Hello,

We make radio-controlled toys and assemble them by hand on our own line, with simple jigs. For next season we need a small twisting stunt car with mecanum wheels, for children of eight and up. It drives forwards and sideways, turns on the spot, and on command twists itself from a high, arched stance into a flat one and back. We plan 200,000 a year. It is a cheap product, so every operation and every gram counts.

In either stance it must fit a carton space of 260 x 170 x 100 mm, and it should weigh no more than 600 g. The change of stance should lift the middle of the car by at least 20 mm and take less than a second. When flat, the car still needs 5 mm of clearance. It should do 5 km/h on a hard floor.

It must work with our 2.4 GHz handset and our charging lead, which has an XT30 plug and suits one 3.7 V lithium-ion cell. Reckon with a mean draw of 5 W and 0.35 hours of play per charge. The car must stop when the signal is lost.

Children are rough. They lean on the roof (take 50 N), hold a wheel still while it is driven, and twist the car by hand. It will also fall 1.5 m from a table. Floors are dry, but have grit and hair on them.

It has to pass EN 71-1 and EN IEC 62115, so the battery may be reached only with a tool, and the fastener must stay with its cover. We send out wheels as spares. A parent should be able to change one with an ordinary screwdriver.

How you make it, and who supplies what, is open.

Kind regards

The designer's answer:

**What the brief comes down to**

The car must change its shape by a visible amount, hold both shapes under a leaning child, and drive in every direction in each. The hard cases are 50 N on the roof, a jammed wheel, a forced twist and the 1.5 m fall. The fall brings 0.52 kg × 9.81 × 1.5 m = 7.7 J.

I split the car into a short body and two pods, each with two 72 mm wheels.

**A bend that turns, instead of a hinge**

The obvious joint is a plain hinge between body and pod. In the arched stance each axle lies 24.6 mm outside its joint, so 50 N on the roof puts 25 N × 24.6 mm = 0.62 N·m on each hinge. The gears would have to hold 1.2 N·m at rest, in a toy whose drive needs far less to move.

I use a rigid elbow with a 25° bend, turning about the body's long axis. The pod's own neck also leans 25°. In one position the two angles add up and the pod droops 50°. Half a turn later they cancel and the pod lies level. Both are dead centres, where the weight has no lever on the elbow.

The spine stands 23.7 mm above the axles when arched and 3.6 mm below them when flat, a lift of 27 mm. A 15° bend of the same reach would lift only 17 mm.

**Keeping the pods upright**

A pod that is free on its elbow could roll over. A Hooke joint inside the elbow ties it to the body: two hollow necks in PA6-GF30 and an acetal cross ring. The necks' square flanges sit between ribs in the shells. The price is a pod with about 1.6° of free roll, by estimate.

The cross has a 4.8 mm hole, so four 0.8 mm motor wires pass through the middle. They bend but do not wind up.

**One twist motor and a clutch**

Two twist motors would have to be kept in step. One motor turns a lengthwise steel shaft instead, with an 8-tooth pinion at each end driving a 32-tooth ring on each elbow. The whole ratio is 3.25 × 3 × 1.86 × 3 × 4 = 217.

Even if all 520 g rose by 27 mm, the elbows would need about 0.52 × 9.81 × 0.027 / 2 = 0.07 N·m together. They are rated at 0.15. The motor gives 0.004 × 217 = 0.87 N·m less losses. At 50% efficiency over five meshes that is 0.43.

A sprung ramp clutch slips at 0.3 N·m, so the motor can run briefly against the end stops without a sensor, and a child can force the elbows round. The spring presses with 17 N at the crests. On 30° ramps at 4 mm radius, with friction 0.2, that gives 17 × 0.004 × 0.88 = 0.06 N·m on the shaft, or 0.24 at the elbows. Claws and thrust collar add the rest. I expect 0.22 freshly greased and 0.38 worn dry, which is under the motor's stall at 3.7 V. At 2.9 V the motor stalls at 0.43 × 2.9 / 3.7 = 0.34, so a dry clutch would not slip. The spring must be softened, or the motor's pulse kept short enough for a stall.

At 0.38 N·m on one ring, the tooth force is 0.38 / 0.012 = 32 N. Over 3.6 mm of face, with a Lewis factor of 0.36, that is 32 / (3.6 × 0.75 × 0.36) = 33 MPa. The notch effect at the filleted roots raises it to an estimated 43 MPa, which acetal stands for a short slip. The same teeth take one at every second change of stance, so their fatigue life has to be worked out.

**Four wheel drives in the pods**

Motors in the body would need two drive shafts through each moving joint. I put them in the pods, two size 130 motors back to back. Three spur stages give 3.25 × 2.64 × 3 = 25.7:1. From 14,000 rpm that makes 545 rpm at the wheel, or 7.4 km/h unloaded.

At 70% efficiency a wheel has 0.004 × 25.7 × 0.7 = 0.072 N·m at stall. The floor can take about 5.1 N / 4 × 0.8 × 36 mm = 0.037, so the car can spin its wheels.

The output gear, its 8 mm journal and the wheel's hexagon are one PA6 moulding on a hardened 3 mm dowel. The pod's nose carries the journal to within 9.5 mm of the wheel's middle. With 350 N on a wheel the dowel sees 3.3 N·m, or 1,250 MPa if it takes everything. That is near what I would ask of it.

**Smooth mecanum wheels**

Each wheel has nine rollers at 45°, with TPE tyres on PP cores. The tyres' arcs leave small gaps round the rim, and the wheel sinks less than 0.2 mm over them. Two ABS hub halves trap the pins in slots that open along the axle, so neither mould needs side cores.

Like hands lie on the diagonals, so the line sorts the wheels by corner. This gives every wheel a turning lever of 93 mm in the arched stance. With one hand on each side only the front wheels would have that, and the rear ones would have 9 mm, so turning would rest on the front pair. Nor would the levers cancel when the car sets off sideways, so it would also tend to swing round. The drive program, still to be written, runs side against side to turn the car, and diagonal against diagonal to move it sideways.

**Moulding at 200,000 a year**

This volume pays for moulds, so every plastic piece is injection moulded. Shells are ABS with 1.5 mm walls, drafted by 0.6° to 2.2°. All gear axes lie in the shells' parting planes, where ribs form split bearings, and shafts are laid in from above. Only the elbow and its TPE sleeve need side cores. Gears alternate between acetal and PA6. The twist shaft is cold headed, because turning its collar and squares would cost more per piece.

**Power, wires and a jammed wheel**

The brief needs 5 W × 0.35 h = 1.75 Wh. A 14500 cell of 3.7 V and 500 mAh holds 1.85 Wh. It sits in the belly with an XT30 plug.

A wheel motor draws 0.65 A at rated load and 1.8 A stalled. A resettable fuse on its can holds 0.75 A and trips at 1.3 A. One board has the 2.4 GHz radio and five bridges, which short the motors when the signal goes.

**Building and opening it**

Wheels, pods and spine joints are built first. Wires are threaded bare through the joints, soldered at the motors and plugged in at the board. Twist motor, countershaft and elbows go into the lower body. The twist shaft comes last and puts both elbows in step; squares on the shaft keep its pinions in line. The gear cover has a screw of its own beside the countershaft's rear bearing, which the last mesh tries to lift. Then come board, upper shell and wheels.

One screw on the axle frees a wheel. The battery door has a tongue and a captive screw.

**Check against the brief**

- Size: met. 217 × 152 × 88 mm arched, 236 × 152 × 72 mm flat.
- Mass: the pieces add up to an estimated 520 g, which is under 600 g; to be weighed.
- Lift: met, 27 mm.
- Clearance: 6.9 mm without play. About 1° of tilt in each of the elbows' bearings can let the body sag by some 1.2 mm. That leaves 6.9 − 1.2 = 5.7 mm, or 5.5 mm where the wheels sink between two rollers; 70 mm wheels would leave only 4.7 mm. Met on paper, to be tested.
- Stance change: 0.47 s unloaded, about 0.7 s at 0.15 N·m. Wheel scrub is to be tested.
- Speed: at 5 km/h the four wheels can still push with 2.6 N, half the car's weight. Met on paper, to be tested.
- Forwards, sideways, turning: the rollers allow all three, and all four wheels help to turn. How far the car still swings round as it sets off sideways is to be tested.
- Play time: 0.37 h at 5 W, but only if the cell gives its whole charge, so to be tested. With all four wheels at rated load it falls to 0.19 h.
- Handset, charging lead and signal loss: provided for, to be tested. The charging plug lies behind the battery door, so each charge needs a screwdriver.
- 50 N on the roof: worst when flat, 25 N × 34 mm = 0.85 N·m at each bend. I estimate the spine at 3 N·m. Roof and spine are to be tested.
- Held wheel and forced twist: the fuse covers the one, and the clutch an elbow turned by hand; to be tested. In either stance, wringing a pod about the car's length loads the Hooke joint and not the clutch. That, or forcing an elbow past its end stop, can still break the spine. Necks, cross rings and stop lugs must outlast a child's grip; its torque has to be measured first, and thicker necks may crowd the wires.
- 1.5 m fall: missed on paper if the car lands on one wheel. 7.7 J at 350 N needs 22 mm of give, and the tyre has under 3 mm. The hubs must become springy, so that their skirts land on the pods' gear cases before the dowels bend. That adds only 4 mm, so gear cases and spine must still bear 7.7 J / 7 mm = 1,100 N or more; both have to be worked out, and will cost grams.
- Grit and hair: the wheel's skirt overlaps the pod by 5.5 mm, but two windows go right through each wheel, and there are no seals. Hair can wind round roller pins and journals. To be tested; if journals clog, the windows must be closed. To clear its rollers, a wheel that is off the car opens with three screws.
- Battery access and spare wheels: met by design. The standards' tests are still to be done.
- Cost: not costed; pieces, moulds and assembly time must be priced before release.

**Still to be drawn**

The model that follows does not have these yet:

- Protection against fall and wringing: holds up release.
- Radio, controller and bridges: only listed so far; the board is drawn bare, with its sockets.

design.py (build123d, millimetres) builds the pieces and their assembly, and ends with product, the parts list, where each made piece names the folder of its shop programs. Its other words: bodies: what moves as one, the first standing still; joins: how the copies of a body hold; joints: a tree, each at 0 in the pose drawn; stops: copies that meet at the end of a range; loops: pins that close a linkage; couples: gears, screws, belts and cables; rolls: how it runs on the floor; cables: drawn only; order: each copy with the way it comes from, and how far; show: about six seconds of the product at work; along: threaded on before the wire is fixed; yearly: how many are made in a year; spec: the ratings, loads, sizes and flows of such a product; drives: what moves each axis. Part 1 of 3:

FILE: design.py
"""Twisting stunt car with mecanum wheels, in its arched stance. The front is at -x."""
import functools
import math

from build123d import *


# Mouldings
WALL, RIB, DRAFT, RIB_DRAFT, PLAY = 1.5, 1.2, 1.0, 0.6, 0.2
SCREW, PILOT, CLEAR, HEAD_ROOM, BOSS = 2.3, 1.8, 2.5, 4.8, 5.0  # tapping screws and their bosses
LONG_SCREW, SHORT_SCREW, GRIP = 8, 6, 2.3

# Wheel: z is the axle and points outward, z = 0 is the middle of the rollers
WHEEL_R, TRACK, ROLLERS, ROLLER_ANGLE = 36, 119, 9, 45
ROLLER_ORBIT, ROLLER_L, ROLLER_END_D, CORE_D, CORE_L = 29.7, 25.4, 10, 7, 27.6
PIN_D, ROLLER_PIN_L, ROLLER_BORE = 2, 32, 2.1  # drawn steel pins of ISO 2338 form, ordered with lengths to 0.1
RING_R, RECESS_R, DRUM_R, HUB_FACE, SKIRT = 22, 19, 20, 16.5, 20
LOBE_BASE, LOBE_TOP, LOBE_APEX, LOBE_FULL = 5, 16.2, (18.5, 10), 3.6
LOBE_OUTLINE = [(20, 3.5), (27, 4), (32, 5.4), (33.4, 9.4), (31.2, 14.7), (24, 18.2), (15, 19), (11.5, 15.5), (14, 8)]
LOBE_POCKET, LOBE_POCKET_TOP = [(17.5, 8.4), (27, 8), (27, 14.3), (25, 15.5), (14, 16)], 13.6
LOBE_FRONT, LOBE_FLANK = CORE_L / 2 + PLAY, 6.8
PIN_GRIP, PIN_SLOT, PIN_FUNNEL = 1.96, 2.1, 0.6  # the inner hub pinches the pins, so that the rollers stand until the outer hub is on
CAP_R, CAP_OFFSET, CAP_TOP, CAP_BRIDGE, CAP_HOLE, CAP_ANGLE = 10, 5.2, 13.5, 14, 5.4, 33
FLAMES = [((4, 4), (8, 4.8), (12.5, 3.4)), ((5, 0), (9.5, 0.8), (14, -0.6)), ((6.5, -4.6), (10, -3.8), (13, -4))]
PEG_ORBIT, PEG_TOP, PEG_ANGLES, PEG_SPIGOT, PEG_SOCKET = 15.2, 9.5, (90, 180, 270), 0.8, 1.2
WINDOW_ANGLES, WINDOW_R, WINDOW_ARC = (135, 225), (9.5, 17.3), 44
HIDDEN_WINDOWS = (-28, 28)  # in the inner hub only, behind the cap
HEX, HEX_FROM, HUB_FLOOR = 7, 51, 2.5  # drive hexagon across flats, where its socket begins, and the floor under the wheel's screw
WHEEL_TURN = {"front left": -53, "front right": 175, "rear left": -86, "rear right": 180}

# Spine: each elbow bends by BEND at BEND_X from the middle, so the pods droop by twice that
BEND, BEND_X, ELBOW_LEG, POD_REACH = 25, 48, 8.5, 34
SLEEVE_R, SLEEVE_ROOT, SLEEVE_RIBS, SLEEVE_GRIP = 16, 14.3, 5, 0.25
JOURNAL_R, SADDLE_R, ELBOW_BORE_R, FLANGE_R, ELBOW_END = 11.5, 11.6, 9.8, 13, 17.7
BODY_FLANGE, POD_FLANGE, LUG_R, LUG_W = (12.7, 13.7), (13.3, 14.8), 15.2, 4  # measured from the bend
NECK_R, NECK_BORE, NECK_KEY, NECK_FLANGE, NECK_RIM = 8.4, 11.5, 18, 1.6, 7
EAR_PAST, EAR_NOTCH, EAR_TAPER = 2.3, 1.9, 7  # square notches, whose corners lie EAR_NOTCH past the axis, leave the two ears
KEY_RIB, GATE_ROOM, KEY_PLAY, LEDGE = 1.6, 2, 0.05, 2.3  # ribs and ledges hold all four edges of a neck's flange, and stop short of its gate mark
CROSS_R, CROSS_BORE, CROSS_W, STUB_D, STUB_R = 5.6, 4.8, 5, 3.8, 7.9
AXLE_LIFT = ELBOW_LEG * math.sin(math.radians(BEND))
SPINE_Z = WHEEL_R + POD_REACH * math.sin(math.radians(2 * BEND)) - AXLE_LIFT * math.cos(math.radians(2 * BEND))

# Body: its origin is on the spine, z = 0 is the parting of the shells
BODY_END, BODY_HALF, END_HALF, BODY_TOP, BODY_DEPTH = 37, 28.3, 19.3, 26.5, 25.5
ROOF_R, ROOF_X, SHOULDER_R, BELLY_R, SIDE_DRAFT = 100, -3, 8, 3, 2.2
COLLAR_R, COLLAR_END = 17, BEND_X - ELBOW_LEG - 0.3
SCOOP_R, SCOOP_END_R, SCOOP_AT, SCOOP_HEADING, SCOOP_L = 40, 8, (-18, 58.6, 32), 20, 50
DISH_R, DISH_AT = 60, (47.3, 70.7, 33)
FIN, FIN_T = ((6.3, 24.6, 18), (15, 19.4, 24.8), (31, 9.8, 19.5)), 3
COVER_T, COVER_GAP, WING_HALF = 1.2, 0.1, 5
COVER_BEAD, COVER_FIELD = 0.5, [(-38, 6.8), (-24, 14.2), (-11, 19), (0, 20.3), (8, 19), (36, 4.5)]  # a bead runs along each flank of the cover and down its wing
COVER_NOSE, COVER_WAIST, COVER_TAIL = (-36, 10.3), (-11.5, 22), (30, 10.05)
BODY_BOSS, BOSS_TOP, BOSS_FOOT, BOSS_WIDE = (30.2, 25), 8, 7, 7.2
COVER_SCREW_X, COVER_SEAT, SPIGOT = (-10, 10), 20.5, 1
KNOB_X, KNOB_Z, KNOB, KNOB_OUT, SWITCH_TRAVEL = 14.5, -1, 4, 31, 3

# Pod: its origin is on the axle, x points to the body, z = 0 is the parting of the shells
POD_NOSE, POD_HIGH, POD_NOSE_R, POD_HALF = 19, 12, 9, 38.5
POD_PLAN = [(29, 14.5), (23.5, 19.5), (20.8, 28), (20, POD_HALF)]
POD_BACK = {1: [(0, 17.5), (14, 16.3), (27, 13.2), (40, 12.2)], -1: [(0, 16), (14, 15.4), (27, 13.6), (40, 12.6)]}
BAND_X, BAND_LONG, BAND_HIGH, BAND_HALF, BAND_EDGE = 12, 35.3, 16.4, 13.5, 2
POD_RING_R, POD_RING_L, POD_DRUM_R, POD_END = 15.5, 9, 15, 45
RIB_PROFILE, RIB_Y, RIB_W = [(-20.5, 0), (-20.4, 6.3), (-12.5, 13.8), (3, 13.8), (8, 12)], (21, 28, 35), 2.8
PAD_X, PAD_HALF, PAD_TOP, PAD_NOTCH = (20.5, 27), 10, 20, (3, 0.7, 17.8)
POD_BOSS, POD_BOSS_FOOT = (26, 21), 5
INNER_BOSS, NOSE_BOSS, TRIM_SCREW_X, TRIM_PEG_X, TRIM_SEAT, PEG_D = (12, 22), -18.8, 5, -10, 11.3, 2.5
STRUT_ANGLE, STRUT_L, POD_LEDGE_X = -73, 12.6, (12.3, 13.6)
PLATE_T, PLATE_STEP, PLATE_BORDER, PLATE_BACK, PLATE_WAIST, PLATE_TIP = 2.4, 0.8, 1.3, (17.5, 13.3), (-5, 10.8), (-23.5, 2.8)
HOOD_FRONT, HOOD_BACK, HOOD_HALF, HOOD_TOP, FILLER_X, FILLER_D, FILLER_TOP = 29.5, -14, 15, (29, 28), 19, 14, 31.2
LEDGE_TOP, LEDGE_OUT, LATCH_X = 19.5, 1.6, (22, -4)

# Gears, module 0.5, with the pinions shifted out and the wheels in; the play of their bearings adds to the backlash
MODULE, SHIFT, PINION_ADDENDUM, PINION_BACKLASH, WHEEL_BACKLASH, FACE, POD_FACE = 0.5, 0.3, 0.96, 0.03, 0.07, 2.4, 2.2
Z_MOTOR, Z_FIRST, Z_WHEEL, Z_PINION, Z_IDLER, Z_AXLE, Z_SECOND = 8, 26, 30, 10, 14, 11, 29
RING_MODULE, Z_RING, Z_TWIST, ROOT_FILLET = 0.75, 32, 8, 0.2  # the ring is unshifted: 34 MPa at its roots with CLUTCH_SLIP on the tip of one tooth
RUN_PLAY, SEAT_PLAY, HUB_D, GEAR_PIN_L, END_FLOAT = 0.1, 0.04, 4, 16, 0.2
GATE_STEP, GATE_POCKET = (5.6, 0.8), (2.4, 0.7)  # diameter and depth of what keeps a gate's mark off the thrust face
PRESS_BORE = 1.98  # strained 1% by the motor's shaft, whose straight knurl stands 0.1 proud and carries the torque
MOTOR_D, MOTOR_FLATS, MOTOR_L, MOTOR_BOSS, MOTOR_CAP, MOTOR_TAG = 20.1, 15.1, 25, (6.15, 1.7), (10, 2.3), (3.5, -24, 2)  # FA-130 outline
MOTOR_SHAFT, MOTOR_SHAFT_L, CAN_PLAY = 9.4, 38, 0.1
MOTOR_RPM, MOTOR_STALL = 14000, 0.004  # N m
FUSE, FUSE_AT, FUSE_PITCH = (6.9, 3), -15.5, 5  # radial PTC disc, which lies on the can and feels its heat
# Wheel trains, from the pod's middle
POD_MOTOR_Y, AXLE_D, AXLE_L, AXLE_FROM, AXLE_SEAT = 29, 3, 24, 29.4, 31.2
AXLE_BORE, AXLE_GRIP = 2.93, 6  # strains the nylon 2%; the pin carries no torque, and lies between its socket's floor and the bulkhead
FIRST_Y, SECOND_Y, SECOND_WHEEL_Y, OUTPUT_Y, GEAR_PIN_Y = 31.3, 30.6, 34.2, 37.4, 29.3
OUTPUT_HUB, OUTPUT_JOURNAL, OUTPUT_SOCKET = 2.4, 8, AXLE_FROM + AXLE_L - OUTPUT_Y  # the hub keeps the teeth 1.4 beyond the motor's shaft
# Along the gear axes, from the motor's face
GEARS_FROM, FIRST_HUB, FIRST_L, PINION_L, IDLER_HUB, IDLER_L, CRADLE_AT = 1.9, 0.3, 6.1, 4.5, 3.4, 8.6, -21
# Twist shaft and clutch, from the body's middle
TWIST_MOTOR_X, TWIST_D, SHAFT_HALF, SQUARE, SQUARE_FROM, SHAFT_POINT, PRESS = 4, 2.5, 33.6, 1.8, 25, 0.5, 0.03
KNURL_D, KNURL_BORE, KNURL_RUNOUT, SHAFT_CONE = 2.3, 2.28, 0.5, 0.2  # the pinions' seats, whose knurl stands 0.1 proud and holds the clutch spring's thrust
THRUST_X, THRUST_T, THRUST_D, CLUTCH_FACE = 15.4, 0.9, 4.2, 2.8
RAMP_H, RAMP_ANGLE, RAMP_R, DOG_D, DOG_L, DOG_HUB, CLAW_R, CLAW_W = 0.6, 30, (3.4, 4.6), 12.8, 2.4, 5.8, 5, 3
CLAW_X, TWIST_JOURNAL_X, TWIST_JOURNAL_D, RING_GAP = 18.6, 25.6, 8.1, 0.4
SPRING_D, SPRING_WIRE, SPRING_FREE = 8, 0.8, 7.4  # 5.6 N/mm: 14 N as fitted, 17 N on the ramps' crests
CLUTCH_SLIP = 0.3  # N m at the elbows, at friction 0.2; 0.22 freshly greased, 0.38 worn dry, and the motor stalls at 0.43
# Greased at assembly: all teeth, pins and journals, the elbows' saddles and flanges, the crosses' stubs, and the clutch's ramps and claws
GREASE = "silicone grease with PTFE, NLGI 2, safe on ABS"


def centres(z1, z2, module=MODULE):
    return module * (z1 + z2) / 2


POD_MOTOR_X, SECOND_X = -centres(Z_MOTOR, Z_FIRST), centres(Z_PINION, Z_WHEEL)
SHAFT_Y = centres(Z_TWIST, Z_RING, RING_MODULE) + 0.2  # opened for the pinion's shift
COUNTER_Y = SHAFT_Y - SECOND_X
TWIST_MOTOR_Y = COUNTER_Y + POD_MOTOR_X
WHEEL_RATIO = Z_FIRST / Z_MOTOR * Z_SECOND / Z_AXLE * Z_WHEEL / Z_PINION
TWIST_RATIO = Z_FIRST / Z_MOTOR * (Z_WHEEL / Z_PINION) ** 2 * Z_FIRST / Z_IDLER * Z_RING / Z_TWIST

# Electrics and their seats
BAY_HALF, BAY_WIDE, BAY_TOP, DOOR_LAP, DOOR_TAB, DOOR_SCREW_X, TONGUE_X, TONGUE = 26.8, 10.5, -9.2, 1, 5.5, 30.6, -29.4, 1.4
DOOR_SCREW, DOOR_THREAD, DOOR_WAIST, DOOR_HOLE = 2.5, 3, 1.8, 2.2  # M2.5 captive screw: its thread forms its way through the door's hole once, and then hangs behind it
INSERT_D, INSERT_L, INSERT_Z = 3.5, 3, -18.6  # the well under the insert takes the undone thread
CELL_D, CELL_L, CELL_Y, CELL_RIB_X = 14.5, 52, 3, (-20, -11)  # 14500 cell with its protection board
LEAD_PLUG, LEAD_PLUG_AT, LEAD_HOLE = (20, 5.2, 10.2), (5, -7.6), (23, -7, 3.6)  # XT30 pair, on edge
CELL_LEADS = (15, 35)  # degrees below its axis at which the cell's leads leave it; they run under the bay's ribs
SWITCH, SWITCH_Y, LEVER = (11.6, 5, 5.8), -23, (2, 5)  # miniature slide switch without mounting ears
SWITCH_X, KNOB_FLANGE = KNOB_X - SWITCH_TRAVEL / 2, (5.2, 5.5)
DECK_Z, DECK_X, DECK_Y, BOARD_Z = 8.4, (-18.5, 23.5), (-14.5, 18.2), 12.8
DECK_SCREW = (20.5, -0.5)  # holds the gear cover down beside the countershaft's rear bearing
BOARD, BOARD_HOLE, BOARD_SCREWS = (42, 30, 1.2), 2.7, ((-9.5, 10.2), (10, -11))
SOCKET_PITCH, SOCKET_DEEP, SOCKET_HIGH, PLUG_OUT, PINS_BACK, TAIL, TAIL_HOLE = 2, 6, 4.8, 2, 6.25, (0.5, 3.4), 0.75  # JST PH, side entry; its tails end 1 above the deck
SOCKETS = {"front": (4, -21, 3.5, 180), "rear": (4, 21, 3.5, 0), "twist": (2, -21, -7.5, 180), "switch": (2, 1, -15, -90)}
WIRE_D, POWER_WIRE_D, LEAD_PADS = 0.8, 1.3, ((18.3, -8.5), (18.3, -3.9))
AERIAL_AT, AERIAL_POST = (0, 13.3), (0, 22, -3)  # the post holds the wire's end clear of the gears


def sin(a):
    return math.sin(math.radians(a))


def cos(a):
    return math.cos(math.radians(a))


def tan(a):
    return math.tan(math.radians(a))


def post(x, y, d, root, tip, draft=DRAFT):
    """A round boss or core pin: d across at its tip, and wider toward its root."""
    high = abs(tip - root)
    base = Plane((x, y, root), x_dir=(1, 0, 0), z_dir=(0, 0, tip - root))
    return Solid.make_cone(d / 2 + high * tan(draft), d / 2, high, base) if draft else Solid.make_cylinder(d / 2, high, base)


def block(xs, ys, root, tip, draft=RIB_DRAFT):
    """A rib or pocket: xs by ys at its tip, and wider toward its root."""
    high = abs(tip - root)
    base = Plane((sum(xs) / 2, sum(ys) / 2, root), x_dir=(1, 0, 0), z_dir=(0, 0, tip - root))
    sides = [abs(b - a) + 2 * high * tan(draft) for a, b in (xs, ys)]
    return Solid.extrude_taper(Face.make_rect(*sides, base), base.z_dir * high, draft)


def hexagon(flats, root, tip):
    """A drive hexagon or its socket: flats across at its root, and narrower toward its tip."""
    with BuildPart() as bar:
        with BuildSketch(Plane((0, 0, root), x_dir=(1, 0, 0), z_dir=(0, 0, tip - root))):
            RegularPolygon(flats / 2, 6, major_radius=False)
        extrude(amount=abs(tip - root), taper=RIB_DRAFT)
    return bar.part


def rod(start, end, d):
    """A plain cylinder between two points."""
    way = Vector(end) - Vector(start)
    return Solid.make_cylinder(d / 2, way.length, Plane(start, z_dir=way))


def slab(z0, z1, reach=100):
    """All that lies between two heights."""
    return Solid.make_box(2 * reach, 2 * reach, abs(z1 - z0), Plane((-reach, -reach, min(z0, z1))))


def ring_of(shape, count=ROLLERS):
    return [shape.rotate(Axis.Z, 360 * k / count) for k in range(count)]


def mirror_of(shape):
    return shape.mirror(Plane.XZ)


def both_sides(*shapes):
    return [*shapes, *map(mirror_of, shapes)]


def both_ends(*shapes):
    return [*shapes, *(s.mirror(Plane.YZ) for s in shapes)]


def pilot(x, y, mouth, bottom):
    """The cored hole in which a screw forms its thread: PILOT across where the screw grips."""
    return post(x, y, PILOT - 2 * (abs(bottom - mouth) - 3) * tan(RIB_DRAFT), mouth, bottom, RIB_DRAFT)


def spigot(x, y, depth=SPIGOT):
    """The end of a boss, which locates in the other shell."""
    return post(x, y, BOSS - 0.1, 0, -depth)


def screw_seat(x, y, depth):
    """Cuts in a lower shell: the socket for the upper boss, the screw's hole, and the well for its head."""
    return [post(x, y, BOSS + 0.1, 1, -SPIGOT - 0.1), post(x, y, CLEAR, 1, -GRIP - 1, 0), post(x, y, HEAD_ROOM, -depth, -GRIP, RIB_DRAFT)]


# ---------------------------------------------------------------- wheels
def roller_place(k, hand):
    """Roller k in its wheel; hand is 1 where the rollers lie on a right-hand helix."""
    return Rot(0, 0, 360 * k / ROLLERS) * Pos(ROLLER_ORBIT, 0, 0) * Rot(-hand * ROLLER_ANGLE, 0, 0)


CORE_TAPER = CORE_L / 2 * tan(RIB_DRAFT)
CORE_FLANK = [(CORE_D / 2, -CORE_L / 2), (CORE_D / 2 + CORE_TAPER, 0), (CORE_D / 2, CORE_L / 2)]


def make_roller_core():
    with BuildPart() as core:
        with BuildSketch(Plane.XZ):
            Polygon(*CORE_FLANK, (ROLLER_BORE / 2 + CORE_TAPER, CORE_L / 2), (ROLLER_BORE / 2, 0), (ROLLER_BORE / 2 + CORE_TAPER, -CORE_L / 2), align=None)
        revolve(axis=Axis.Z)
        chamfer(core.edges().filter_by(GeomType.CIRCLE).filter_by(lambda e: abs(e.radius - CORE_D / 2) < 0.01), 0.3)
    return core.part


def make_roller_tyre():
    """Its arc follows the wheel's rolling cylinder."""
    end_r = ROLLER_END_D / 2
    with BuildPart() as tyre:
        with BuildSketch(Plane.XZ) as outline:
            with BuildLine():
                ThreePointArc((end_r, -ROLLER_L / 2), (WHEEL_R - ROLLER_ORBIT, 0), (end_r, ROLLER_L / 2))
                Polyline((end_r, ROLLER_L / 2), (0, ROLLER_L / 2), (0, -ROLLER_L / 2), (end_r, -ROLLER_L / 2))
            make_face()
            fillet(outline.vertices().group_by(Axis.X)[-1], 0.6)
            Polygon((0, CORE_L / 2), (0, -CORE_L / 2), *CORE_FLANK, align=None, mode=Mode.SUBTRACT)
        revolve(axis=Axis.Z)
    return tyre.part


def lobe_dome():
    """One petal: its outline shrinks toward an apex on the ring as it rises."""
    apex, rims = Vector(*LOBE_APEX), []
    for turn in (0, 18, 36, 54, 70, 82):
        size = cos(turn) ** (2 / LOBE_FULL) - 0.02 * sin(turn)
        z = LOBE_BASE + (LOBE_TOP - LOBE_BASE) * sin(turn) ** (2 / LOBE_FULL)
        rims.append(Wire([Edge.make_spline([apex + (Vector(*p) - apex) * size + Vector(0, 0, z) for p in LOBE_OUTLINE], periodic=True)]))
    return Solid.make_loft(rims)


def pin_funnel(slot, reach):
    """The flared mouth of a pin's slot, which finds the pin as the hubs close"""
    start = (LOBE_FRONT - 1) * sin(ROLLER_ANGLE)
    with BuildPart() as funnel:
        with BuildSketch(Plane((ROLLER_ORBIT, start, start), x_dir=(1, 0, 0), z_dir=(0, 1, 1))):
            flank = [(slot / 2 - 0.1, 0.3), (slot / 2 + PIN_FUNNEL, 2), (slot / 2 + PIN_FUNNEL, 5)]
            Polygon(*flank, *[(-x, y) for x, y in flank[::-1]], align=None)
        extrude(amount=ROLLER_PIN_L / 2 - LOBE_FRONT + 1.05)
        split(bisect_by=Plane.XZ.offset(-reach))
    return funnel.part


@functools.cache
def roller_room(slot):
    """The roof-shaped room of one roller under the petals, the slot that traps its pin with a funnel at its mouth, and the petal's pocket."""
    ridge = ((LOBE_FRONT - LOBE_FLANK) * sin(ROLLER_ANGLE), (LOBE_FRONT + LOBE_FLANK) * sin(ROLLER_ANGLE))
    fall, pin_end = ridge[1] - LOBE_BASE + 1, ROLLER_PIN_L / 2 + PLAY / 2
    with BuildPart() as room:
        with BuildSketch(Plane.YZ.offset(RECESS_R - 4)):
            Polygon((ridge[0] - fall, ridge[1] - fall), (ridge[0] + fall, ridge[1] - fall), ridge, align=None)
        extrude(amount=WHEEL_R - RECESS_R + 6)
        seat = PIN_SLOT / 2
        corner = lambda s, n: ((s - n) * sin(ROLLER_ANGLE), (s + n) * sin(ROLLER_ANGLE))
        with BuildSketch(Plane.YZ.offset(ROLLER_ORBIT)):
            Polygon(corner(LOBE_FRONT - 1, seat), (corner(LOBE_FRONT - 1, seat)[0], LOBE_BASE), (corner(pin_end, -seat)[0] + 0.1, LOBE_BASE),
                    corner(pin_end, -seat), corner(pin_end, seat), align=None)
        extrude(amount=slot / 2, both=True)
        add(pin_funnel(slot, corner(pin_end, -seat)[0] + 0.2))
        with BuildSketch(Plane.XY.offset(LOBE_BASE - 1)):  # cores the petal out
            Polygon(*LOBE_POCKET, align=None)
        extrude(amount=LOBE_POCKET_TOP - LOBE_BASE + 1, taper=DRAFT)
    return room.part


def drum(top=HUB_FACE - 1):
    return post(0, 0, 2 * DRUM_R, top, 0)


@functools.cache
def hub_crown(slot):
    """Drum, ring and nine petals of a right-hand hub half, still solid in the middle."""
    with BuildPart() as crown:
        add(ring_of(lobe_dome()))
        add(post(0, 0, 2 * RING_R, LOBE_BASE + 4, HUB_FACE))
        add(ring_of(roller_room(slot)), mode=Mode.SUBTRACT)
        add(drum())
    return crown.part


def window_cuts(angles=WINDOW_ANGLES):
    with BuildPart() as windows:
        for turn in angles:
            with BuildSketch(Plane.XY.offset(-1)) as sector:
                with BuildLine():
                    arcs = [CenterArc((0, 0), r, turn - WINDOW_ARC / 2, WINDOW_ARC) for r in WINDOW_R]
                    Line(arcs[0] @ 0, arcs[1] @ 0)
                    Line(arcs[0] @ 1, arcs[1] @ 1)
                make_face()
                fillet(sector.vertices(), 1)
            extrude(amount=WALL + 2)
    return windows.part.rotate(Axis.Z, CAP_ANGLE)


def peg_spots():
    return [(PEG_ORBIT * cos(a + CAP_ANGLE), PEG_ORBIT * sin(a + CAP_ANGLE)) for a in PEG_ANGLES]


def cap_body(inset=0.0, root=0.0):
    """The comet-shaped cap: an eccentric round boss, bridged to the drum."""
    reach = RECESS_R + 0.6 - inset * 1.6
    with BuildPart() as cap:
        add(post(CAP_OFFSET, 0, 2 * (CAP_R - inset), root, CAP_TOP - inset))
        add(block((CAP_OFFSET, RING_R), (inset - CAP_BRIDGE / 2, CAP_BRIDGE / 2 - inset), root, CAP_TOP - inset, DRAFT))
        add(post(0, 0, 2 * reach, root - 1, CAP_TOP + 1), mode=Mode.INTERSECT)
    return cap.part.rotate(Axis.Z, CAP_ANGLE)


def recess(mouth):
    return post(0, 0, 2 * (RECESS_R - (HUB_FACE - WALL) * tan(DRAFT)), mouth + 1, WALL)


@functools.cache
def make_outer_hub_right():
    with BuildPart() as hub:
        add(hub_crown(PIN_SLOT))
        add(recess(HUB_FACE), mode=Mode.SUBTRACT)
        fillet(hub.faces().sort_by(Axis.Z)[-1].inner_wires()[0].edges(), 0.8)
        add(cap_body())
        add(cap_body(WALL, -1), mode=Mode.SUBTRACT)
        add(post(0, 0, CAP_HOLE + 2 * RIB, CAP_TOP - 1, 0))
        add(block((CAP_OFFSET - CAP_R + 2, 0), (-CAP_HOLE / 2 - 0.8, CAP_HOLE / 2 + 0.8), CAP_TOP - 1, 0).rotate(Axis.Z, CAP_ANGLE))
        add([post(x, y, BOSS, 1, PEG_TOP) for x, y in peg_spots()])
        add([spigot(x, y, PEG_SPIGOT) for x, y in peg_spots()])
        add([pilot(x, y, -1, PEG_TOP - WALL) for x, y in peg_spots()], mode=Mode.SUBTRACT)
        add([post(0, 0, CAP_HOLE - 0.4, CAP_TOP + 1, HUB_FLOOR), post(0, 0, CLEAR, -1, HUB_FLOOR + 1, 0)], mode=Mode.SUBTRACT)
        with BuildSketch():  # relief for the hexagon's gate mark
            Circle(HEX / 2)
            Circle(CLEAR / 2 + 0.9, mode=Mode.SUBTRACT)
        extrude(amount=0.4, mode=Mode.SUBTRACT)
        add(window_cuts(), mode=Mode.SUBTRACT)
        with BuildSketch(Plane.XY.offset(CAP_TOP).rotated((0, 0, CAP_ANGLE))):
            Circle(CAP_HOLE / 2 + 1.6)
            Circle(CAP_HOLE / 2 + 1, mode=Mode.SUBTRACT)
            for stroke in FLAMES:
                SlotArc(Edge.make_three_point_arc(*stroke), 0.6)
        extrude(amount=-0.25, mode=Mode.SUBTRACT)
    return hub.part


def make_outer_hub_left():
    with BuildPart() as hub:
        add(mirror_of(make_outer_hub_right()))
    return hub.part


@functools.cache
def make_inner_hub_right():
    """z points to the pod: it meets the outer half turned over about x."""
    socket = TRACK / 2 - HEX_FROM
    pegs = [(x, -y) for x, y in peg_spots()]
    with BuildPart() as hub:
        add(hub_crown(PIN_GRIP))
        add(post(0, 0, 2 * (RING_R - (SKIRT - HUB_FACE) * tan(DRAFT)), HUB_FACE, SKIRT))
        add(recess(SKIRT), mode=Mode.SUBTRACT)
        add(post(0, 0, 2 * (RING_R - WALL - 0.2), SKIRT + 1, HUB_FACE - 0.3), mode=Mode.SUBTRACT)
        fillet(hub.faces().sort_by(Axis.Z)[-1].edges(), 0.5)
        add([post(0, 0, HEX + 4.6, 1, socket), *[post(x, y, BOSS + 2, 1, WALL + PEG_SOCKET) for x, y in pegs]])
        add(hexagon(HEX + 0.15, socket, -1), mode=Mode.SUBTRACT)
        add(Solid.make_cone(HEX / 2, HEX / 2 + 1, 1, Plane.XY.offset(socket - 0.9)), mode=Mode.SUBTRACT)
        add([post(x, y, BOSS + 0.1, -1, PEG_SOCKET) for x, y in pegs], mode=Mode.SUBTRACT)
        add([post(x, y, CLEAR, -1, WALL + 2, 0) for x, y in pegs], mode=Mode.SUBTRACT)
        add(mirror_of(window_cuts((*WINDOW_ANGLES, *HIDDEN_WINDOWS))), mode=Mode.SUBTRACT)
    return hub.part


def make_inner_hub_left():
    with BuildPart() as hub:
        add(mirror_of(make_inner_hub_right()))
    return hub.part


# ---------------------------------------------------------------- skins; inset is how far under the outside they lie
def lens(inset, z):
    """The body's plan, drawn up or down to z with the draft of its sides."""
    bulge = BODY_HALF - END_HALF
    radius = (BODY_END**2 + bulge**2) / (2 * bulge)
    tip = 2 * (radius - inset - abs(z) * tan(SIDE_DRAFT))
    end = BODY_END - inset - abs(z) * tan(RIB_DRAFT)
    with BuildPart() as plan:
        add(block((-end, end), (-BODY_END, BODY_END), 0, z))
        for side in (1, -1):
            add(post(0, side * (radius - BODY_HALF), tip, 0, z, SIDE_DRAFT), mode=Mode.INTERSECT)
    return plan.part


@functools.cache
def dome(inset=0.0):
    """The upper body before its scoops are cut."""
    with BuildPart() as top:
        add(lens(inset, BODY_TOP + 3))
        add(Pos(ROOF_X, 0, BODY_TOP - ROOF_R) * Solid.make_sphere(ROOF_R - inset, Plane.YZ.rotated((180, 0, 0))), mode=Mode.INTERSECT)
        roof = top.faces().filter_by(GeomType.SPHERE)[0]
        fillet([e for e in roof.edges() if abs(e.center().Y) > END_HALF - 5], SHOULDER_R - inset)
    return top.part


def scoop(inset):
    with BuildPart() as cutter:
        with BuildSketch() as outline:
            Polygon((-SCOOP_L, 0), (inset, 0), (inset, SCOOP_R + inset), (-SCOOP_L, SCOOP_R + inset), align=None)
            fillet(outline.vertices().sort_by(Axis((0, 0, 0), (1, 1, 0)))[-1], SCOOP_END_R + inset)
        revolve(axis=Axis.X)
    return Pos(SCOOP_AT) * Rot(0, 0, SCOOP_HEADING) * cutter.part


def fin():
    """The raised edge of the rear quarter, beside the cover."""
    a, top, b = (Vector(p) for p in FIN)
    along = Vector(b.X - a.X, b.Y - a.Y).normalized()
    wall = Plane((a.X, a.Y, 0), x_dir=along, z_dir=along.cross(Vector(0, 0, 1)))
    spots = [(wall.to_local_coords(p).X, p.Z) for p in (a, top, b)]
    with BuildPart() as blade:
        with BuildSketch(wall):
            with BuildLine():
                ThreePointArc(*spots)
                Polyline(spots[2], (spots[2][0], spots[0][1] - 3), (spots[0][0] + 1, spots[0][1] - 3), spots[0])
            make_face()
        extrude(amount=-FIN_T)
    return blade.part


@functools.cache
def body_skin(side, inset=0.0):
    with BuildPart() as skin:
        if side > 0:
            add(dome(inset))
            cutters = [scoop(inset), Pos(DISH_AT) * Solid.make_sphere(DISH_R + inset)]
            if not inset:
                add([fin(), mirror_of(fin())])
            add(cutters + [mirror_of(c) for c in cutters], mode=Mode.SUBTRACT)
        else:
            add(lens(inset, inset - BODY_DEPTH))
            fillet([e for e in skin.faces().sort_by(Axis.Z)[0].edges() if abs(e.center().Y) > END_HALF - 5], BELLY_R - inset)
    return skin.part


def cover_outline(z):
    """The cover's plan at height z, with its draft."""
    e = z * tan(RIB_DRAFT)
    (x0, y0), (x1, y1), (x2, y2) = COVER_NOSE, COVER_WAIST, COVER_TAIL
    nose, waist, tail = (x0 + e, y0 - e), (x1 + e, y1 - e), (x2 - e, y2 - e)
    wing = [(e - WING_HALF - 1.2, BODY_HALF - 2.3 - e), (e - WING_HALF + 0.5, BODY_HALF + 2), (WING_HALF - 0.3 - e, BODY_HALF + 2), (WING_HALF + 0.6 - e, FIN[0][1] + 0.1 - e)]
    with BuildSketch(Plane.XY.offset(z)) as plan:
        with BuildLine():
            Line((nose[0], 0), nose)
            Spline(nose, ((x0 + x1) / 2 + e, (y0 + y1) / 2 + 0.8 - e), waist, wing[0])
            Polyline(*wing, tail)
            Spline(tail, (tail[0] + 3.5, 0), tangents=[(5, -3), (0, -1)])
            mirror(about=Plane.XZ)
        make_face()
    return plan.sketch


def neck_plane(depth):
    """In a pod: square to the swivel axis, depth from the bend; its normal points into the pod."""
    return Plane((POD_REACH, 0, -AXLE_LIFT), x_dir=(0, 1, 0), z_dir=(-cos(BEND), 0, sin(BEND))).offset(depth)


def ledge_plane(height):
    """In a pod: level with the swivel axis, height above it."""
    return Plane(neck_plane(0).origin, x_dir=(0, 1, 0), z_dir=(sin(BEND), 0, cos(BEND))).offset(height)


def along_neck(r, start, end):
    return Solid.make_cylinder(r, end - start, neck_plane(start))


def band(side, inset):
    """The bulge down the pod's middle."""
    def rim(y, drop):
        long, high = BAND_LONG - inset - drop, BAND_HIGH + 1 - inset - drop
        arch = Edge.make_ellipse(long, high, Plane((BAND_X, y, -side), x_dir=(1, 0, 0), z_dir=(0, -side, 0)), 0, 180)
        return Wire([arch, Edge.make_line(arch @ 1, arch @ 0)])
    half = BAND_HALF - inset / 2
    return Solid.make_loft([rim(-half - BAND_EDGE, 5), rim(-half + BAND_EDGE, 0), rim(half - BAND_EDGE, 0), rim(half + BAND_EDGE, 5)], ruled=True)


def arm(side, inset):
    """From wheel to wheel: a round nose, and a back that rises toward the neck."""
    def rim(y, back):
        r, x = POD_NOSE_R - inset, POD_NOSE_R - POD_NOSE
        z = POD_HIGH - POD_NOSE_R
        spot = lambda a: Vector(x - r * cos(a), y, side * (z + r * sin(a)))
        foot, heel, crest = Vector(x - r - z * tan(DRAFT) * 2, y, -side), Vector(POD_REACH, y, -side), Vector(POD_REACH, y, side * (back - inset))
        return Wire([Edge.make_line(foot, spot(1)), Edge.make_three_point_arc(spot(1), spot(45), spot(90)), Edge.make_line(spot(90), crest), Edge.make_line(crest, heel), Edge.make_line(heel, foot)])
    rows = POD_BACK[side]
    return Solid.make_loft([rim(y, back) for y, back in [(-y, b) for y, b in rows[:0:-1]] + rows])


def pod_plan(side, inset):
    def rim(z):
        e = inset + abs(z) * tan(DRAFT)
        (x0, y0), *flank = POD_PLAN
        curve = [Vector(x0 - e - inset * 2, y0 - e * 0.7 + inset * 0.2, z), *[Vector(x - e, y - e * k, z) for (x, y), k in zip(flank, (0.6, 0.2, 1))]]
        other = [Vector(p.X, -p.Y, z) for p in curve]
        nose = [Vector(-POD_REACH, way * curve[-1].Y, z) for way in (1, -1)]
        return Wire([Edge.make_spline(curve), *Wire.make_polygon([curve[-1], *nose, other[-1]], close=False).edges(), Edge.make_spline(other[::-1]), Edge.make_line(other[0], curve[0])])
    return Solid.make_loft([rim(0), rim(side * (PAD_TOP + 2))], ruled=True)


def pod_drum(side, inset, way):
    """The gear case that reaches into the wheel's skirt."""
    start, end = POD_HALF - 4 + inset, POD_END - inset - 0.1 * bool(inset)
    drum_ = rod((0, way * (start - 2), -side * 0.3), (0, way * (end + 2), -side * 0.3), 2 * (POD_DRUM_R - inset))
    lean = POD_DRUM_R * tan(RIB_DRAFT)
    return drum_ & block((-POD_NOSE, POD_NOSE), (way * (start + lean), way * (end - lean * (not inset))), 0, side * POD_DRUM_R)


@functools.cache
def pod_skin(side, inset=0.0):
    with BuildPart() as skin:
        add([arm(side, inset), band(side, inset)])
        add(pod_plan(side, inset), mode=Mode.INTERSECT)
        add([pod_drum(side, inset, way) for way in (1, -1)])
        if not inset:
            add(along_neck(POD_RING_R, ELBOW_LEG - 1, ELBOW_LEG + POD_RING_L) & slab(0, side * PAD_TOP))
        if side < 0 or not inset:
            split(bisect_by=neck_plane(POD_FLANGE[0] - PLAY if inset else ELBOW_LEG + 0.3))
    return skin.part


def pod_ribs(side):
    ribs = []
    for y in [way * y for y in RIB_Y for way in (1, -1)]:
        with BuildPart() as rib:
            with BuildSketch(Plane.XZ.offset(-y)):
                Polygon(*[(x, side * z) for x, z in [*RIB_PROFILE, (RIB_PROFILE[-1][0], RIB_PROFILE[0][1])]][::-side], align=None)
            extrude(amount=RIB_W, both=True)
            add(block((-POD_REACH, POD_REACH), (y - RIB_W / 2, y + RIB_W / 2), 0, side * PAD_TOP), mode=Mode.INTERSECT)
        ribs.append(rib.part)
    return ribs


def plate_outline(inset=0.0):
    (x0, y0), (x1, y1), (x2, y2) = PLATE_BACK, PLATE_WAIST, PLATE_TIP
    with BuildSketch() as plan:
        with BuildLine():
            Line((x0 - inset, 0), (x0 - inset, y0 - inset))
            Spline((x0 - inset, y0 - inset), (x1, y1 - inset), (x2 + 5, y2 + 4.2 - inset), (x2 - 1, y2 - inset))
            Line((x2 - 1, y2 - inset), (x2 - 4, 0))
            mirror(about=Plane.XZ)
        make_face()
    return plan.sketch


def hood_skin(inset=0.0):
    def rim(x, top):
        r = HOOD_HALF - 1 - inset
        spot = lambda a: Vector(x, r * cos(a), top - inset - r + r * sin(a))
        feet = [Vector(x, way * (HOOD_HALF - inset), 0) for way in (1, -1)]
        return Wire([Edge.make_line(feet[0], spot(4)), Edge.make_three_point_arc(spot(4), spot(90), spot(176)), Edge.make_line(spot(176), feet[1]), Edge.make_line(feet[1], feet[0])])
    with BuildPart() as skin:
        add(Solid.make_loft([rim(HOOD_BACK - 2, HOOD_TOP[1]), rim(HOOD_FRONT + 2, HOOD_TOP[0])], ruled=True))
        add(block((HOOD_BACK + inset, HOOD_FRONT - inset - 0.3), (-PAD_TOP, PAD_TOP), 0, FILLER_TOP, DRAFT), mode=Mode.INTERSECT)
        add(post(FILLER_X, 0, FILLER_D - 2 * inset, HOOD_TOP[1] - 6, FILLER_TOP - inset))
    return skin.part


# ---------------------------------------------------------------- gears and shafts, each along z
def teeth(count, z, module=MODULE, shift=None):
    """An involute gear outline at height z, with a tooth on +x."""
    pinion = count < 20
    shift = (SHIFT if pinion else -SHIFT) if shift is None else shift
    addendum, backlash = (PINION_ADDENDUM, PINION_BACKLASH) if pinion else (1, WHEEL_BACKLASH)
    pitch = module * count / 2
    base, root, tip = pitch * cos(20), pitch + module * (shift - 1.25), pitch + module * (shift + addendum)
    involute = lambda r: math.degrees(math.tan(a := math.acos(base / r)) - a)
    half = lambda r: math.degrees((module * (math.pi / 2 + 2 * shift * tan(20)) - backlash) / (2 * pitch)) + involute(pitch) - involute(max(r, base))
    spot = lambda r, a: Vector(r * cos(a), r * sin(a), z)
    low = base if base > root + 0.1 else root
    edges = []
    for k in range(count):
        at, step = 360 * k / count, 360 / count
        for way in (-1, 1):
            edges.append(Edge.make_three_point_arc(*(spot(r, at + way * half(r)) for r in (low, (low + tip) / 2, tip))))
            if low > root:
                edges.append(Edge.make_line(spot(root, at + way * half(low)), spot(low, at + way * half(low))))
        edges.append(Edge.make_line(spot(tip, at - half(tip)), spot(tip, at + half(tip))))
        edges.append(Edge.make_line(spot(root, at + half(low)), spot(root, at + step - half(low))))
    outline = Face(Wire(edges))
    return outline.fillet_2d(ROOT_FILLET, [v for v in outline.vertices() if math.hypot(v.X, v.Y) < root + 0.01]) if module > MODULE else outline


def bore(d, length, lead=0.2):
    """A shaft's hole from z = 0, with a lead-in at both mouths."""
    with BuildPart() as hole:
        with BuildSketch(Plane.XZ):
            Polygon((0, 0), (d / 2 + lead, 0), (d / 2, lead), (d / 2, length - lead), (d / 2 + lead, length), (0, length), align=None)
        revolve(axis=Axis.Z)
    return hole.part


def compound_gear(wheel, pinion, hub, length, shaft=PIN_D, face=FACE, collar=0.0):
    with BuildPart() as gear:
        add(post(0, 0, max(HUB_D - 0.4, shaft + 1.2), hub, 0))
        extrude(teeth(wheel, hub), face, dir=(0, 0, 1))
        if hub > GATE_STEP[1]:  # a long hub has a shoulder for the gate; behind a short one the wheel has a pocket
            add(post(0, 0, GATE_STEP[0], hub, GATE_STEP[1]))
        else:
            add(post(HUB_D, 0, GATE_POCKET[0], 0, hub + GATE_POCKET[1], 10), mode=Mode.SUBTRACT)
        extrude(teeth(pinion, hub + face), length - collar - hub - face, dir=(0, 0, 1))
        if collar:
            add(post(0, 0, HUB_D - 0.2, length - collar, length))
        add(bore(shaft + RUN_PLAY, length), mode=Mode.SUBTRACT)
    return gear.part


def make_motor_pinion():
    with BuildPart() as gear:
        extrude(teeth(Z_MOTOR, 0), PINION_L, dir=(0, 0, 1))
        add(bore(PRESS_BORE, PINION_L, 0.15), mode=Mode.SUBTRACT)
    return gear.part


def make_first_gear():
    return compound_gear(Z_FIRST, Z_AXLE, FIRST_HUB, OUTPUT_Y - FIRST_Y - END_FLOAT, AXLE_D, POD_FACE)


def make_second_gear():
    return compound_gear(Z_SECOND, Z_PINION, SECOND_WHEEL_Y - SECOND_Y, POD_END - WALL - END_FLOAT - SECOND_Y, face=POD_FACE, collar=0.5)


def make_counter_gear():
    return compound_gear(Z_FIRST, Z_PINION, FIRST_HUB, FIRST_L)


def make_idler_gear():
    return compound_gear(Z_WHEEL, Z_IDLER, IDLER_HUB, IDLER_L, TWIST_D)


def make_output_gear():
    """Gear, journal and the wheel's hexagon in one. The steel axle passes through the journal as far as the wheel's screw; its socket is drafted down to the band that grips it."""
    shoulder, end = HEX_FROM - 0.3 - OUTPUT_Y, TRACK / 2 - OUTPUT_Y
    with BuildPart() as gear:
        add(post(0, 0, AXLE_D + 2.4, OUTPUT_HUB, 0))
        extrude(teeth(Z_WHEEL, OUTPUT_HUB), CLUTCH_FACE, dir=(0, 0, 1))
        add(post(0, 0, OUTPUT_JOURNAL, OUTPUT_HUB + CLUTCH_FACE, shoulder, RIB_DRAFT))
        add(post(0, 0, OUTPUT_JOURNAL + 2.5, OUTPUT_HUB + CLUTCH_FACE, POD_END - WALL - END_FLOAT - OUTPUT_Y))  # takes the rollers' thrust on the end wall
        add(hexagon(HEX, shoulder, end) & Solid.make_cone(OUTPUT_JOURNAL / 2 - 0.4 + end, OUTPUT_JOURNAL / 2 - 0.5, end + 0.1) & rod((0, 0, 0), (0, 0, end), OUTPUT_JOURNAL - 0.1))
        add([post(0, 0, AXLE_BORE, 0, OUTPUT_SOCKET - AXLE_GRIP, RIB_DRAFT), post(0, 0, AXLE_BORE, OUTPUT_SOCKET - AXLE_GRIP, OUTPUT_SOCKET, 0)], mode=Mode.SUBTRACT)
        add([Solid.make_cone(AXLE_D / 2 + 0.3, 0.5, AXLE_D / 2 - 0.2), pilot(0, 0, end + 0.1, OUTPUT_SOCKET - 0.1)], mode=Mode.SUBTRACT)
    return gear.part


def ramps(z, grow=0.0):
    """Four ridges, on whose flanks the clutch slips."""
    foot = 0.1 + (RAMP_H + 0.2) / tan(RAMP_ANGLE)
    with BuildPart() as ridge:
        with BuildSketch(Plane.YZ.offset(RAMP_R[0] - 6 * grow)):
            Polygon((-foot, z - 0.2), (foot, z - 0.2), (0.1, z + RAMP_H), (-0.1, z + RAMP_H), align=None)
        extrude(amount=RAMP_R[1] - RAMP_R[0] + 7 * grow)
    return ring_of(ridge.part, 4)


def claws(root, tip, play=0.0):
    """Four bars between the ramps, CLAW_R from the axis."""
    return ring_of(block((CLAW_R - play, DOG_D), (-CLAW_W / 2 - play, CLAW_W / 2 + play), root, tip).rotate(Axis.Z, 45), 4)


def make_clutch_gear():
    with BuildPart() as gear:
        extrude(teeth(Z_WHEEL, 0), CLUTCH_FACE, dir=(0, 0, 1))
        add(ramps(CLUTCH_FACE))
        add(bore(TWIST_D + RUN_PLAY, CLUTCH_FACE), mode=Mode.SUBTRACT)
    return gear.part


def make_clutch_dog():
    """It slides on the pinion's hub, and drives the pinion's claws with the notches in its rim."""
    with BuildPart() as dog:
        add(post(0, 0, DOG_D - 0.1, 0, DOG_L))
        add([post(0, 0, DOG_HUB + PLAY, DOG_L + 1, -1, RIB_DRAFT), *claws(DOG_L + 1, -1, PLAY / 2), *ramps(-0.1, 0.2)], mode=Mode.SUBTRACT)
    return dog.part


DOG_X = THRUST_X + CLUTCH_FACE + 0.1
SPRING_L = TWIST_JOURNAL_X - DOG_X - DOG_L


def make_clutch_spring():
    with BuildPart() as spring:
        with BuildSketch():
            Circle(SPRING_D / 2)
            Circle(SPRING_D / 2 - SPRING_WIRE, mode=Mode.SUBTRACT)
        extrude(amount=SPRING_L)
    return spring.part


def make_twist_pinion():
    """Hub and claws for the clutch dog, a collar that seats the spring and locates the shaft, journal and teeth.
    The square hole puts its teeth in line with those of its twin, and the step in its bore stops on the shaft's shoulder."""
    journal, step, gear, end = (x - CLAW_X for x in (TWIST_JOURNAL_X, SQUARE_FROM, BEND_X - ELBOW_END - RING_GAP, BEND_X - BODY_FLANGE[1] - RING_GAP))
    with BuildPart() as pinion:
        add(claws(journal, 0))
        add(post(0, 0, DOG_D - 0.3, journal, 0, RIB_DRAFT), mode=Mode.INTERSECT)
        add(post(0, 0, DOG_HUB - 0.1, journal, 0, RIB_DRAFT))
        add(post(0, 0, DOG_D, journal, NECK_BACK - RIB - END_FLOAT - CLAW_X))
        add(post(0, 0, TWIST_JOURNAL_D - 0.1, journal, gear, RIB_DRAFT))
        extrude(teeth(Z_TWIST, gear, RING_MODULE), end - gear, dir=(0, 0, 1))
        with BuildSketch(Plane.XY.offset(step)):
            RectangleRounded(SQUARE + SEAT_PLAY, SQUARE + SEAT_PLAY, 0.2)
        extrude(amount=end, mode=Mode.SUBTRACT)
        add([post(0, 0, KNURL_BORE, 0, step, 0), Solid.make_cone(TWIST_D / 2 + 0.3, 0.5, TWIST_D / 2 - 0.2)], mode=Mode.SUBTRACT)
    return pinion.part


def make_twist_shaft():
    """Its collar takes the clutch's thrust. The knurls and squares for the pinions lie inside its diameter, so the free gears slip over them."""
    flank = [(TWIST_D / 2, CLAW_X), (KNURL_D / 2, CLAW_X + SHAFT_CONE), (KNURL_D / 2, SQUARE_FROM), (0, SQUARE_FROM)]
    with BuildPart() as point:
        Cylinder(KNURL_D / 2, 2 * SHAFT_HALF)
        chamfer(point.edges().filter_by(GeomType.CIRCLE), SHAFT_POINT)
    with BuildPart() as shaft:
        with BuildSketch():
            Rectangle(SQUARE, SQUARE)
        extrude(amount=SHAFT_HALF, both=True)
        add(point.part, mode=Mode.INTERSECT)
        with BuildSketch(Plane.XZ):  # the knurls are drawn plain
            Polygon(*flank, *[(r, -z) for r, z in flank[::-1]], align=None)
        revolve(axis=Axis.Z)
        with BuildSketch(Plane.XY.offset(THRUST_X)):
            Circle(THRUST_D / 2)
        extrude(amount=-THRUST_T)
    return shaft.part


# ---------------------------------------------------------------- spine joint: the bend is its origin, x points to the body
def leg(r, start, end, toward_pod, taper=0.0):
    """A round length of one of the elbow's two legs, measured from the bend."""
    way = Vector(-cos(BEND), 0, -sin(BEND)) if toward_pod else Vector(1, 0, 0)
    base = Plane(way * start, x_dir=(0, 1, 0), z_dir=way)
    return Solid.make_cone(r + start * tan(taper), r + end * tan(taper), end - start, base) if taper else Solid.make_cylinder(r, end - start, base)


MITRE = Plane((0, 0, 0), x_dir=(0, 1, 0), z_dir=(cos(BEND / 2), 0, sin(BEND / 2)))


def mitred(r, end, toward_pod, taper=0.0):
    return leg(r, -ELBOW_LEG, end, toward_pod, taper).split(MITRE, Keep.BOTTOM if toward_pod else Keep.TOP)


def mouth_prism(r, face):
    """The oval that the pod leg's mouth shows along x, drawn through the bend with draft."""
    oval = lambda x: Wire([Edge.make_ellipse(r - (e := (x + face * cos(BEND)) * tan(RIB_DRAFT)), r * cos(BEND) - e, Plane((x, 0, -face * sin(BEND)), x_dir=(0, 1, 0), z_dir=(1, 0, 0)))])
    return Solid.make_loft([oval(-3 * ELBOW_END), oval(ELBOW_LEG)], ruled=True)


def elbow_bore():
    """What two cores along x can form of the bent bore"""
    straight = leg(ELBOW_BORE_R - 0.5, -2 * ELBOW_END, ELBOW_END + 1, False, RIB_DRAFT)
    slanted = leg(ELBOW_BORE_R, -2 * ELBOW_END, ELBOW_END + 1, True)
    return [straight & slanted, mouth_prism(ELBOW_BORE_R - 0.3, ELBOW_END) & slanted, leg(ELBOW_BORE_R - 0.5, -2.5, ELBOW_END + 1, False, RIB_DRAFT)]


def make_elbow():
    """The turning wedge, with its journals, ring gear and stop lug"""
    with BuildPart() as elbow:
        add([mitred(JOURNAL_R, BODY_FLANGE[0], False), mitred(JOURNAL_R, ELBOW_END, True)])
        add([leg(FLANGE_R, *BODY_FLANGE, False), leg(FLANGE_R, *POD_FLANGE, True)])
        with BuildSketch(Plane.YZ.offset(BODY_FLANGE[0])):
            Polygon((-LUG_W / 2, JOURNAL_R), (LUG_W / 2, JOURNAL_R), (LUG_W / 2, LUG_R), (-LUG_W / 2, LUG_R), align=None)
        extrude(amount=BODY_FLANGE[1] - BODY_FLANGE[0])
        add(Plane.YZ * Solid.extrude(teeth(Z_RING, BODY_FLANGE[1], RING_MODULE, 0), (0, 0, ELBOW_END - BODY_FLANGE[1])))
        add(elbow_bore(), mode=Mode.SUBTRACT)
    return elbow.part


@functools.cache
def sleeve_skin():
    pivot = Axis((ELBOW_LEG, 0, -ELBOW_LEG / tan(BEND / 2)), (0, -1, 0))
    hoop = lambda r, k: Wire.make_circle(r, Plane((ELBOW_LEG, 0, 0), x_dir=(0, 0, -1), z_dir=(1, 0, 0))).rotate(pivot, BEND * k / SLEEVE_RIBS)
    with BuildPart() as skin:
        add([Solid.make_loft([hoop(SLEEVE_ROOT, k), hoop(SLEEVE_R, k + 0.5), hoop(SLEEVE_ROOT, k + 1)]) for k in range(SLEEVE_RIBS)])
    return skin.part


def make_sleeve():
    with BuildPart() as sleeve:
        add(sleeve_skin())
        add([mitred(JOURNAL_R - SLEEVE_GRIP, ELBOW_END, way) for way in (False, True)], mode=Mode.SUBTRACT)
    return sleeve.part

def make_neck():
    """One fork of the Hooke joint: z runs from the bend to its square flange. The cross is trapped between the slots of two forks"""
    seat, slot = ELBOW_END + PLAY, (STUB_D + RUN_PLAY) / 2
    tip_r = NECK_R - (seat + EAR_PAST) * tan(DRAFT)
    with BuildPart() as neck:
        add(post(0, 0, 2 * tip_r, seat, -EAR_PAST))
        with BuildSketch(Plane.XY.offset(seat)):
            RectangleRounded(NECK_KEY, NECK_KEY, 1)
        extrude(amount=NECK_FLANGE)
        add([post(0, 0, NECK_BORE, end, NECK_RIM, RIB_DRAFT) for end in (seat + NECK_FLANGE + 1, -EAR_PAST - 1)], mode=Mode.SUBTRACT)
        for side in (1, -1):
            with BuildSketch(Plane.XY.offset(-EAR_PAST - 1).rotated((0, 0, 90 * side))):
                Polygon((-EAR_NOTCH, 0), *[(NECK_KEY - EAR_NOTCH, way * NECK_KEY) for way in (-1, 1)], align=None)
            extrude(amount=NECK_RIM + EAR_PAST + 1, taper=EAR_TAPER, mode=Mode.SUBTRACT)
        with BuildSketch(Plane.YZ):
            Circle(slot)
            flank = [(slot, 0), (slot + 0.02, 0.5 - EAR_PAST), (slot + 0.5, -EAR_PAST - 0.3)]
            Polygon(*[(-y, z) for y, z in flank], *flank[::-1], align=None)
        extrude(amount=NECK_KEY, both=True, mode=Mode.SUBTRACT)
    return neck.part


def make_cross_ring():
    """The hollow cross of the Hooke joint; its rim is a ball's, so that it swings close inside both forks"""
    with BuildPart() as cross:
        add([rod((-STUB_R * x, -STUB_R * y, 0), (STUB_R * x, STUB_R * y, 0), STUB_D) for x, y in ((1, 0), (0, 1))])
        add(Solid.make_sphere(CROSS_R).rotate(Axis.Z, 45) & slab(-CROSS_W / 2, CROSS_W / 2))
        add([post(0, 0, CROSS_BORE, way * CROSS_W, 0, 10) for way in (1, -1)], mode=Mode.SUBTRACT)
        chamfer([e for e in cross.edges().filter_by(GeomType.CIRCLE) if e.arc_center.length > STUB_R - 0.1], 0.3)
    return cross.part


# ---------------------------------------------------------------- pods
def can_room(start, end):
    """The motor's section with play, along z; its flats face x."""
    with BuildPart() as room:
        with BuildSketch(Plane.XY.offset(start)):
            Circle((MOTOR_D + CAN_PLAY) / 2)
            Rectangle(MOTOR_FLATS + CAN_PLAY, MOTOR_D + 1, mode=Mode.INTERSECT)
        extrude(amount=end - start)
    return room.part


def pod_screws():
    return [(NOSE_BOSS, 0), *[(x, way * y) for x, y in (POD_BOSS, INNER_BOSS) for way in (1, -1)]]


def pad_room(inset):
    return block((PAD_X[0] + inset, PAD_X[1] - inset), (inset - PAD_HALF, PAD_HALF - inset), POD_HIGH - 1, PAD_TOP - 0.5 - inset)


def pod_fittings(side):
    """Bulkheads with seats and end stops for the pins, motor cradles, screw bosses and the neck's key inside a pod shell"""
    far, face, flat = side * PAD_TOP, POD_MOTOR_Y + 0.15, (MOTOR_FLATS + CAN_PLAY) / 2
    boss, key = BOSS if side > 0 else BOSS_WIDE, NECK_KEY / 2 + KEY_PLAY
    with BuildPart() as fittings:
        add(both_sides(block((-POD_REACH, POD_REACH), (face, face + RIB), far, 0),
                       block((SECOND_X - 2.2, SECOND_X + 2.2), (face - 1.2, face + 1), far, 0),
                       block((-0.6, 2.2), (face - 1, face + 1), far, 0),
                       block((-AXLE_D, AXLE_D), (face + 0.5, AXLE_SEAT - 0.05), far, 0),
                       post(*INNER_BOSS, boss, far, 0, RIB_DRAFT)))
        cradle = block((-POD_REACH, POD_MOTOR_X + flat + 1.1), (POD_MOTOR_Y + CRADLE_AT, POD_MOTOR_Y + CRADLE_AT + RIB), far, 0)
        opening = block((POD_MOTOR_X - flat, POD_MOTOR_X + flat), (1, POD_MOTOR_Y), -side, side * (MOTOR_D / 2 + 0.1)) & rod((POD_MOTOR_X, 0, 0), (POD_MOTOR_X, POD_MOTOR_Y, 0), MOTOR_D + CAN_PLAY)
        add(both_sides(cradle - opening))
        add([post(NOSE_BOSS, 0, boss, far, 0, RIB_DRAFT), block((-POD_REACH, NOSE_BOSS), (-1.6, 1.6), far, 0)])
        back = POD_MOTOR_Y - MOTOR_L - MOTOR_CAP[1] - 0.1  # the motors' rear bosses stop on a cross rib, which ends short of their shafts
        add([block((NOSE_BOSS, POD_MOTOR_X), (-0.7, 0.7), far, side * 2.5), block((POD_MOTOR_X - RIB / 2, POD_MOTOR_X + RIB / 2), (-back, back), far, side * 2)])
        if side > 0:
            add(post(TRIM_SCREW_X, 0, BOSS + 2 * RIB + PLAY, far, TRIM_SEAT - RIB))
            seat = block((POD_FLANGE[0], PAD_X[0] + 2), (NECK_KEY / 2 - LEDGE, key + KEY_RIB), far, 3).split(neck_plane(ELBOW_END + 0.15))
            room = block((0, POD_REACH), (-key, key), 0, POD_DRUM_R - 2).split(neck_plane(ELBOW_END + PLAY + NECK_FLANGE + 0.1), Keep.BOTTOM).split(ledge_plane(key), Keep.BOTTOM)
            strut = Pos(*INNER_BOSS, 0) * Rot(0, 0, STRUT_ANGLE) * block((0, STRUT_L), (-RIB / 2, RIB / 2), far, 3.2)  # braces the key against the screw boss
            add(both_sides(seat - room, strut))
        else:
            ledge = block(POD_LEDGE_X, (NECK_KEY / 2 - LEDGE, key + 1), far, -1).split(ledge_plane(-key), Keep.BOTTOM)
            add(both_sides(ledge, block((POD_LEDGE_X[0] - 0.3, POD_LEDGE_X[1] + 0.5), (key + 0.05, key + KEY_RIB), far, -0.5),
                           block((POD_LEDGE_X[0] + 0.1, POD_LEDGE_X[1] - 0.1), (key + 1, INNER_BOSS[1]), far, -2.5)))
        add(pod_skin(side, WALL / 2) + pad_room(WALL / 2) if side > 0 else pod_skin(side, WALL / 2), mode=Mode.INTERSECT)
    return fittings.part


def pod_saddles():
    """Split bearings on the parting: motor boss, axle, second pin and output journal"""
    face = POD_MOTOR_Y
    return both_sides(rod((POD_MOTOR_X, face - 1, 0), (POD_MOTOR_X, face + 2, 0), MOTOR_BOSS[0] + SEAT_PLAY),
                      rod((0, AXLE_FROM - 0.1, 0), (0, AXLE_SEAT + 1, 0), AXLE_D + RUN_PLAY),
                      rod((SECOND_X, GEAR_PIN_Y - 0.1, 0), (SECOND_X, GEAR_PIN_Y + GEAR_PIN_L + END_FLOAT, 0), PIN_D + SEAT_PLAY),
                      rod((0, POD_END - 3, 0), (0, HEX_FROM, 0), OUTPUT_JOURNAL + 0.25))


def flange_room():
    """Under the upper shell's neck: what the elbow's flange sweeps as the shell comes down"""
    r, face = FLANGE_R + 0.3, neck_plane(POD_FLANGE[0] - PLAY).origin
    oval = lambda z, e: Wire([Edge.make_ellipse(r + e, r * sin(BEND) + e, Plane((face.X, 0, z), x_dir=(0, 1, 0), z_dir=(0, 0, 1)))])
    return Solid.make_loft([oval(-1, 0.25), oval(PAD_TOP, 0.05)], ruled=True) & along_neck(r, 0, POD_FLANGE[1] + 0.4)
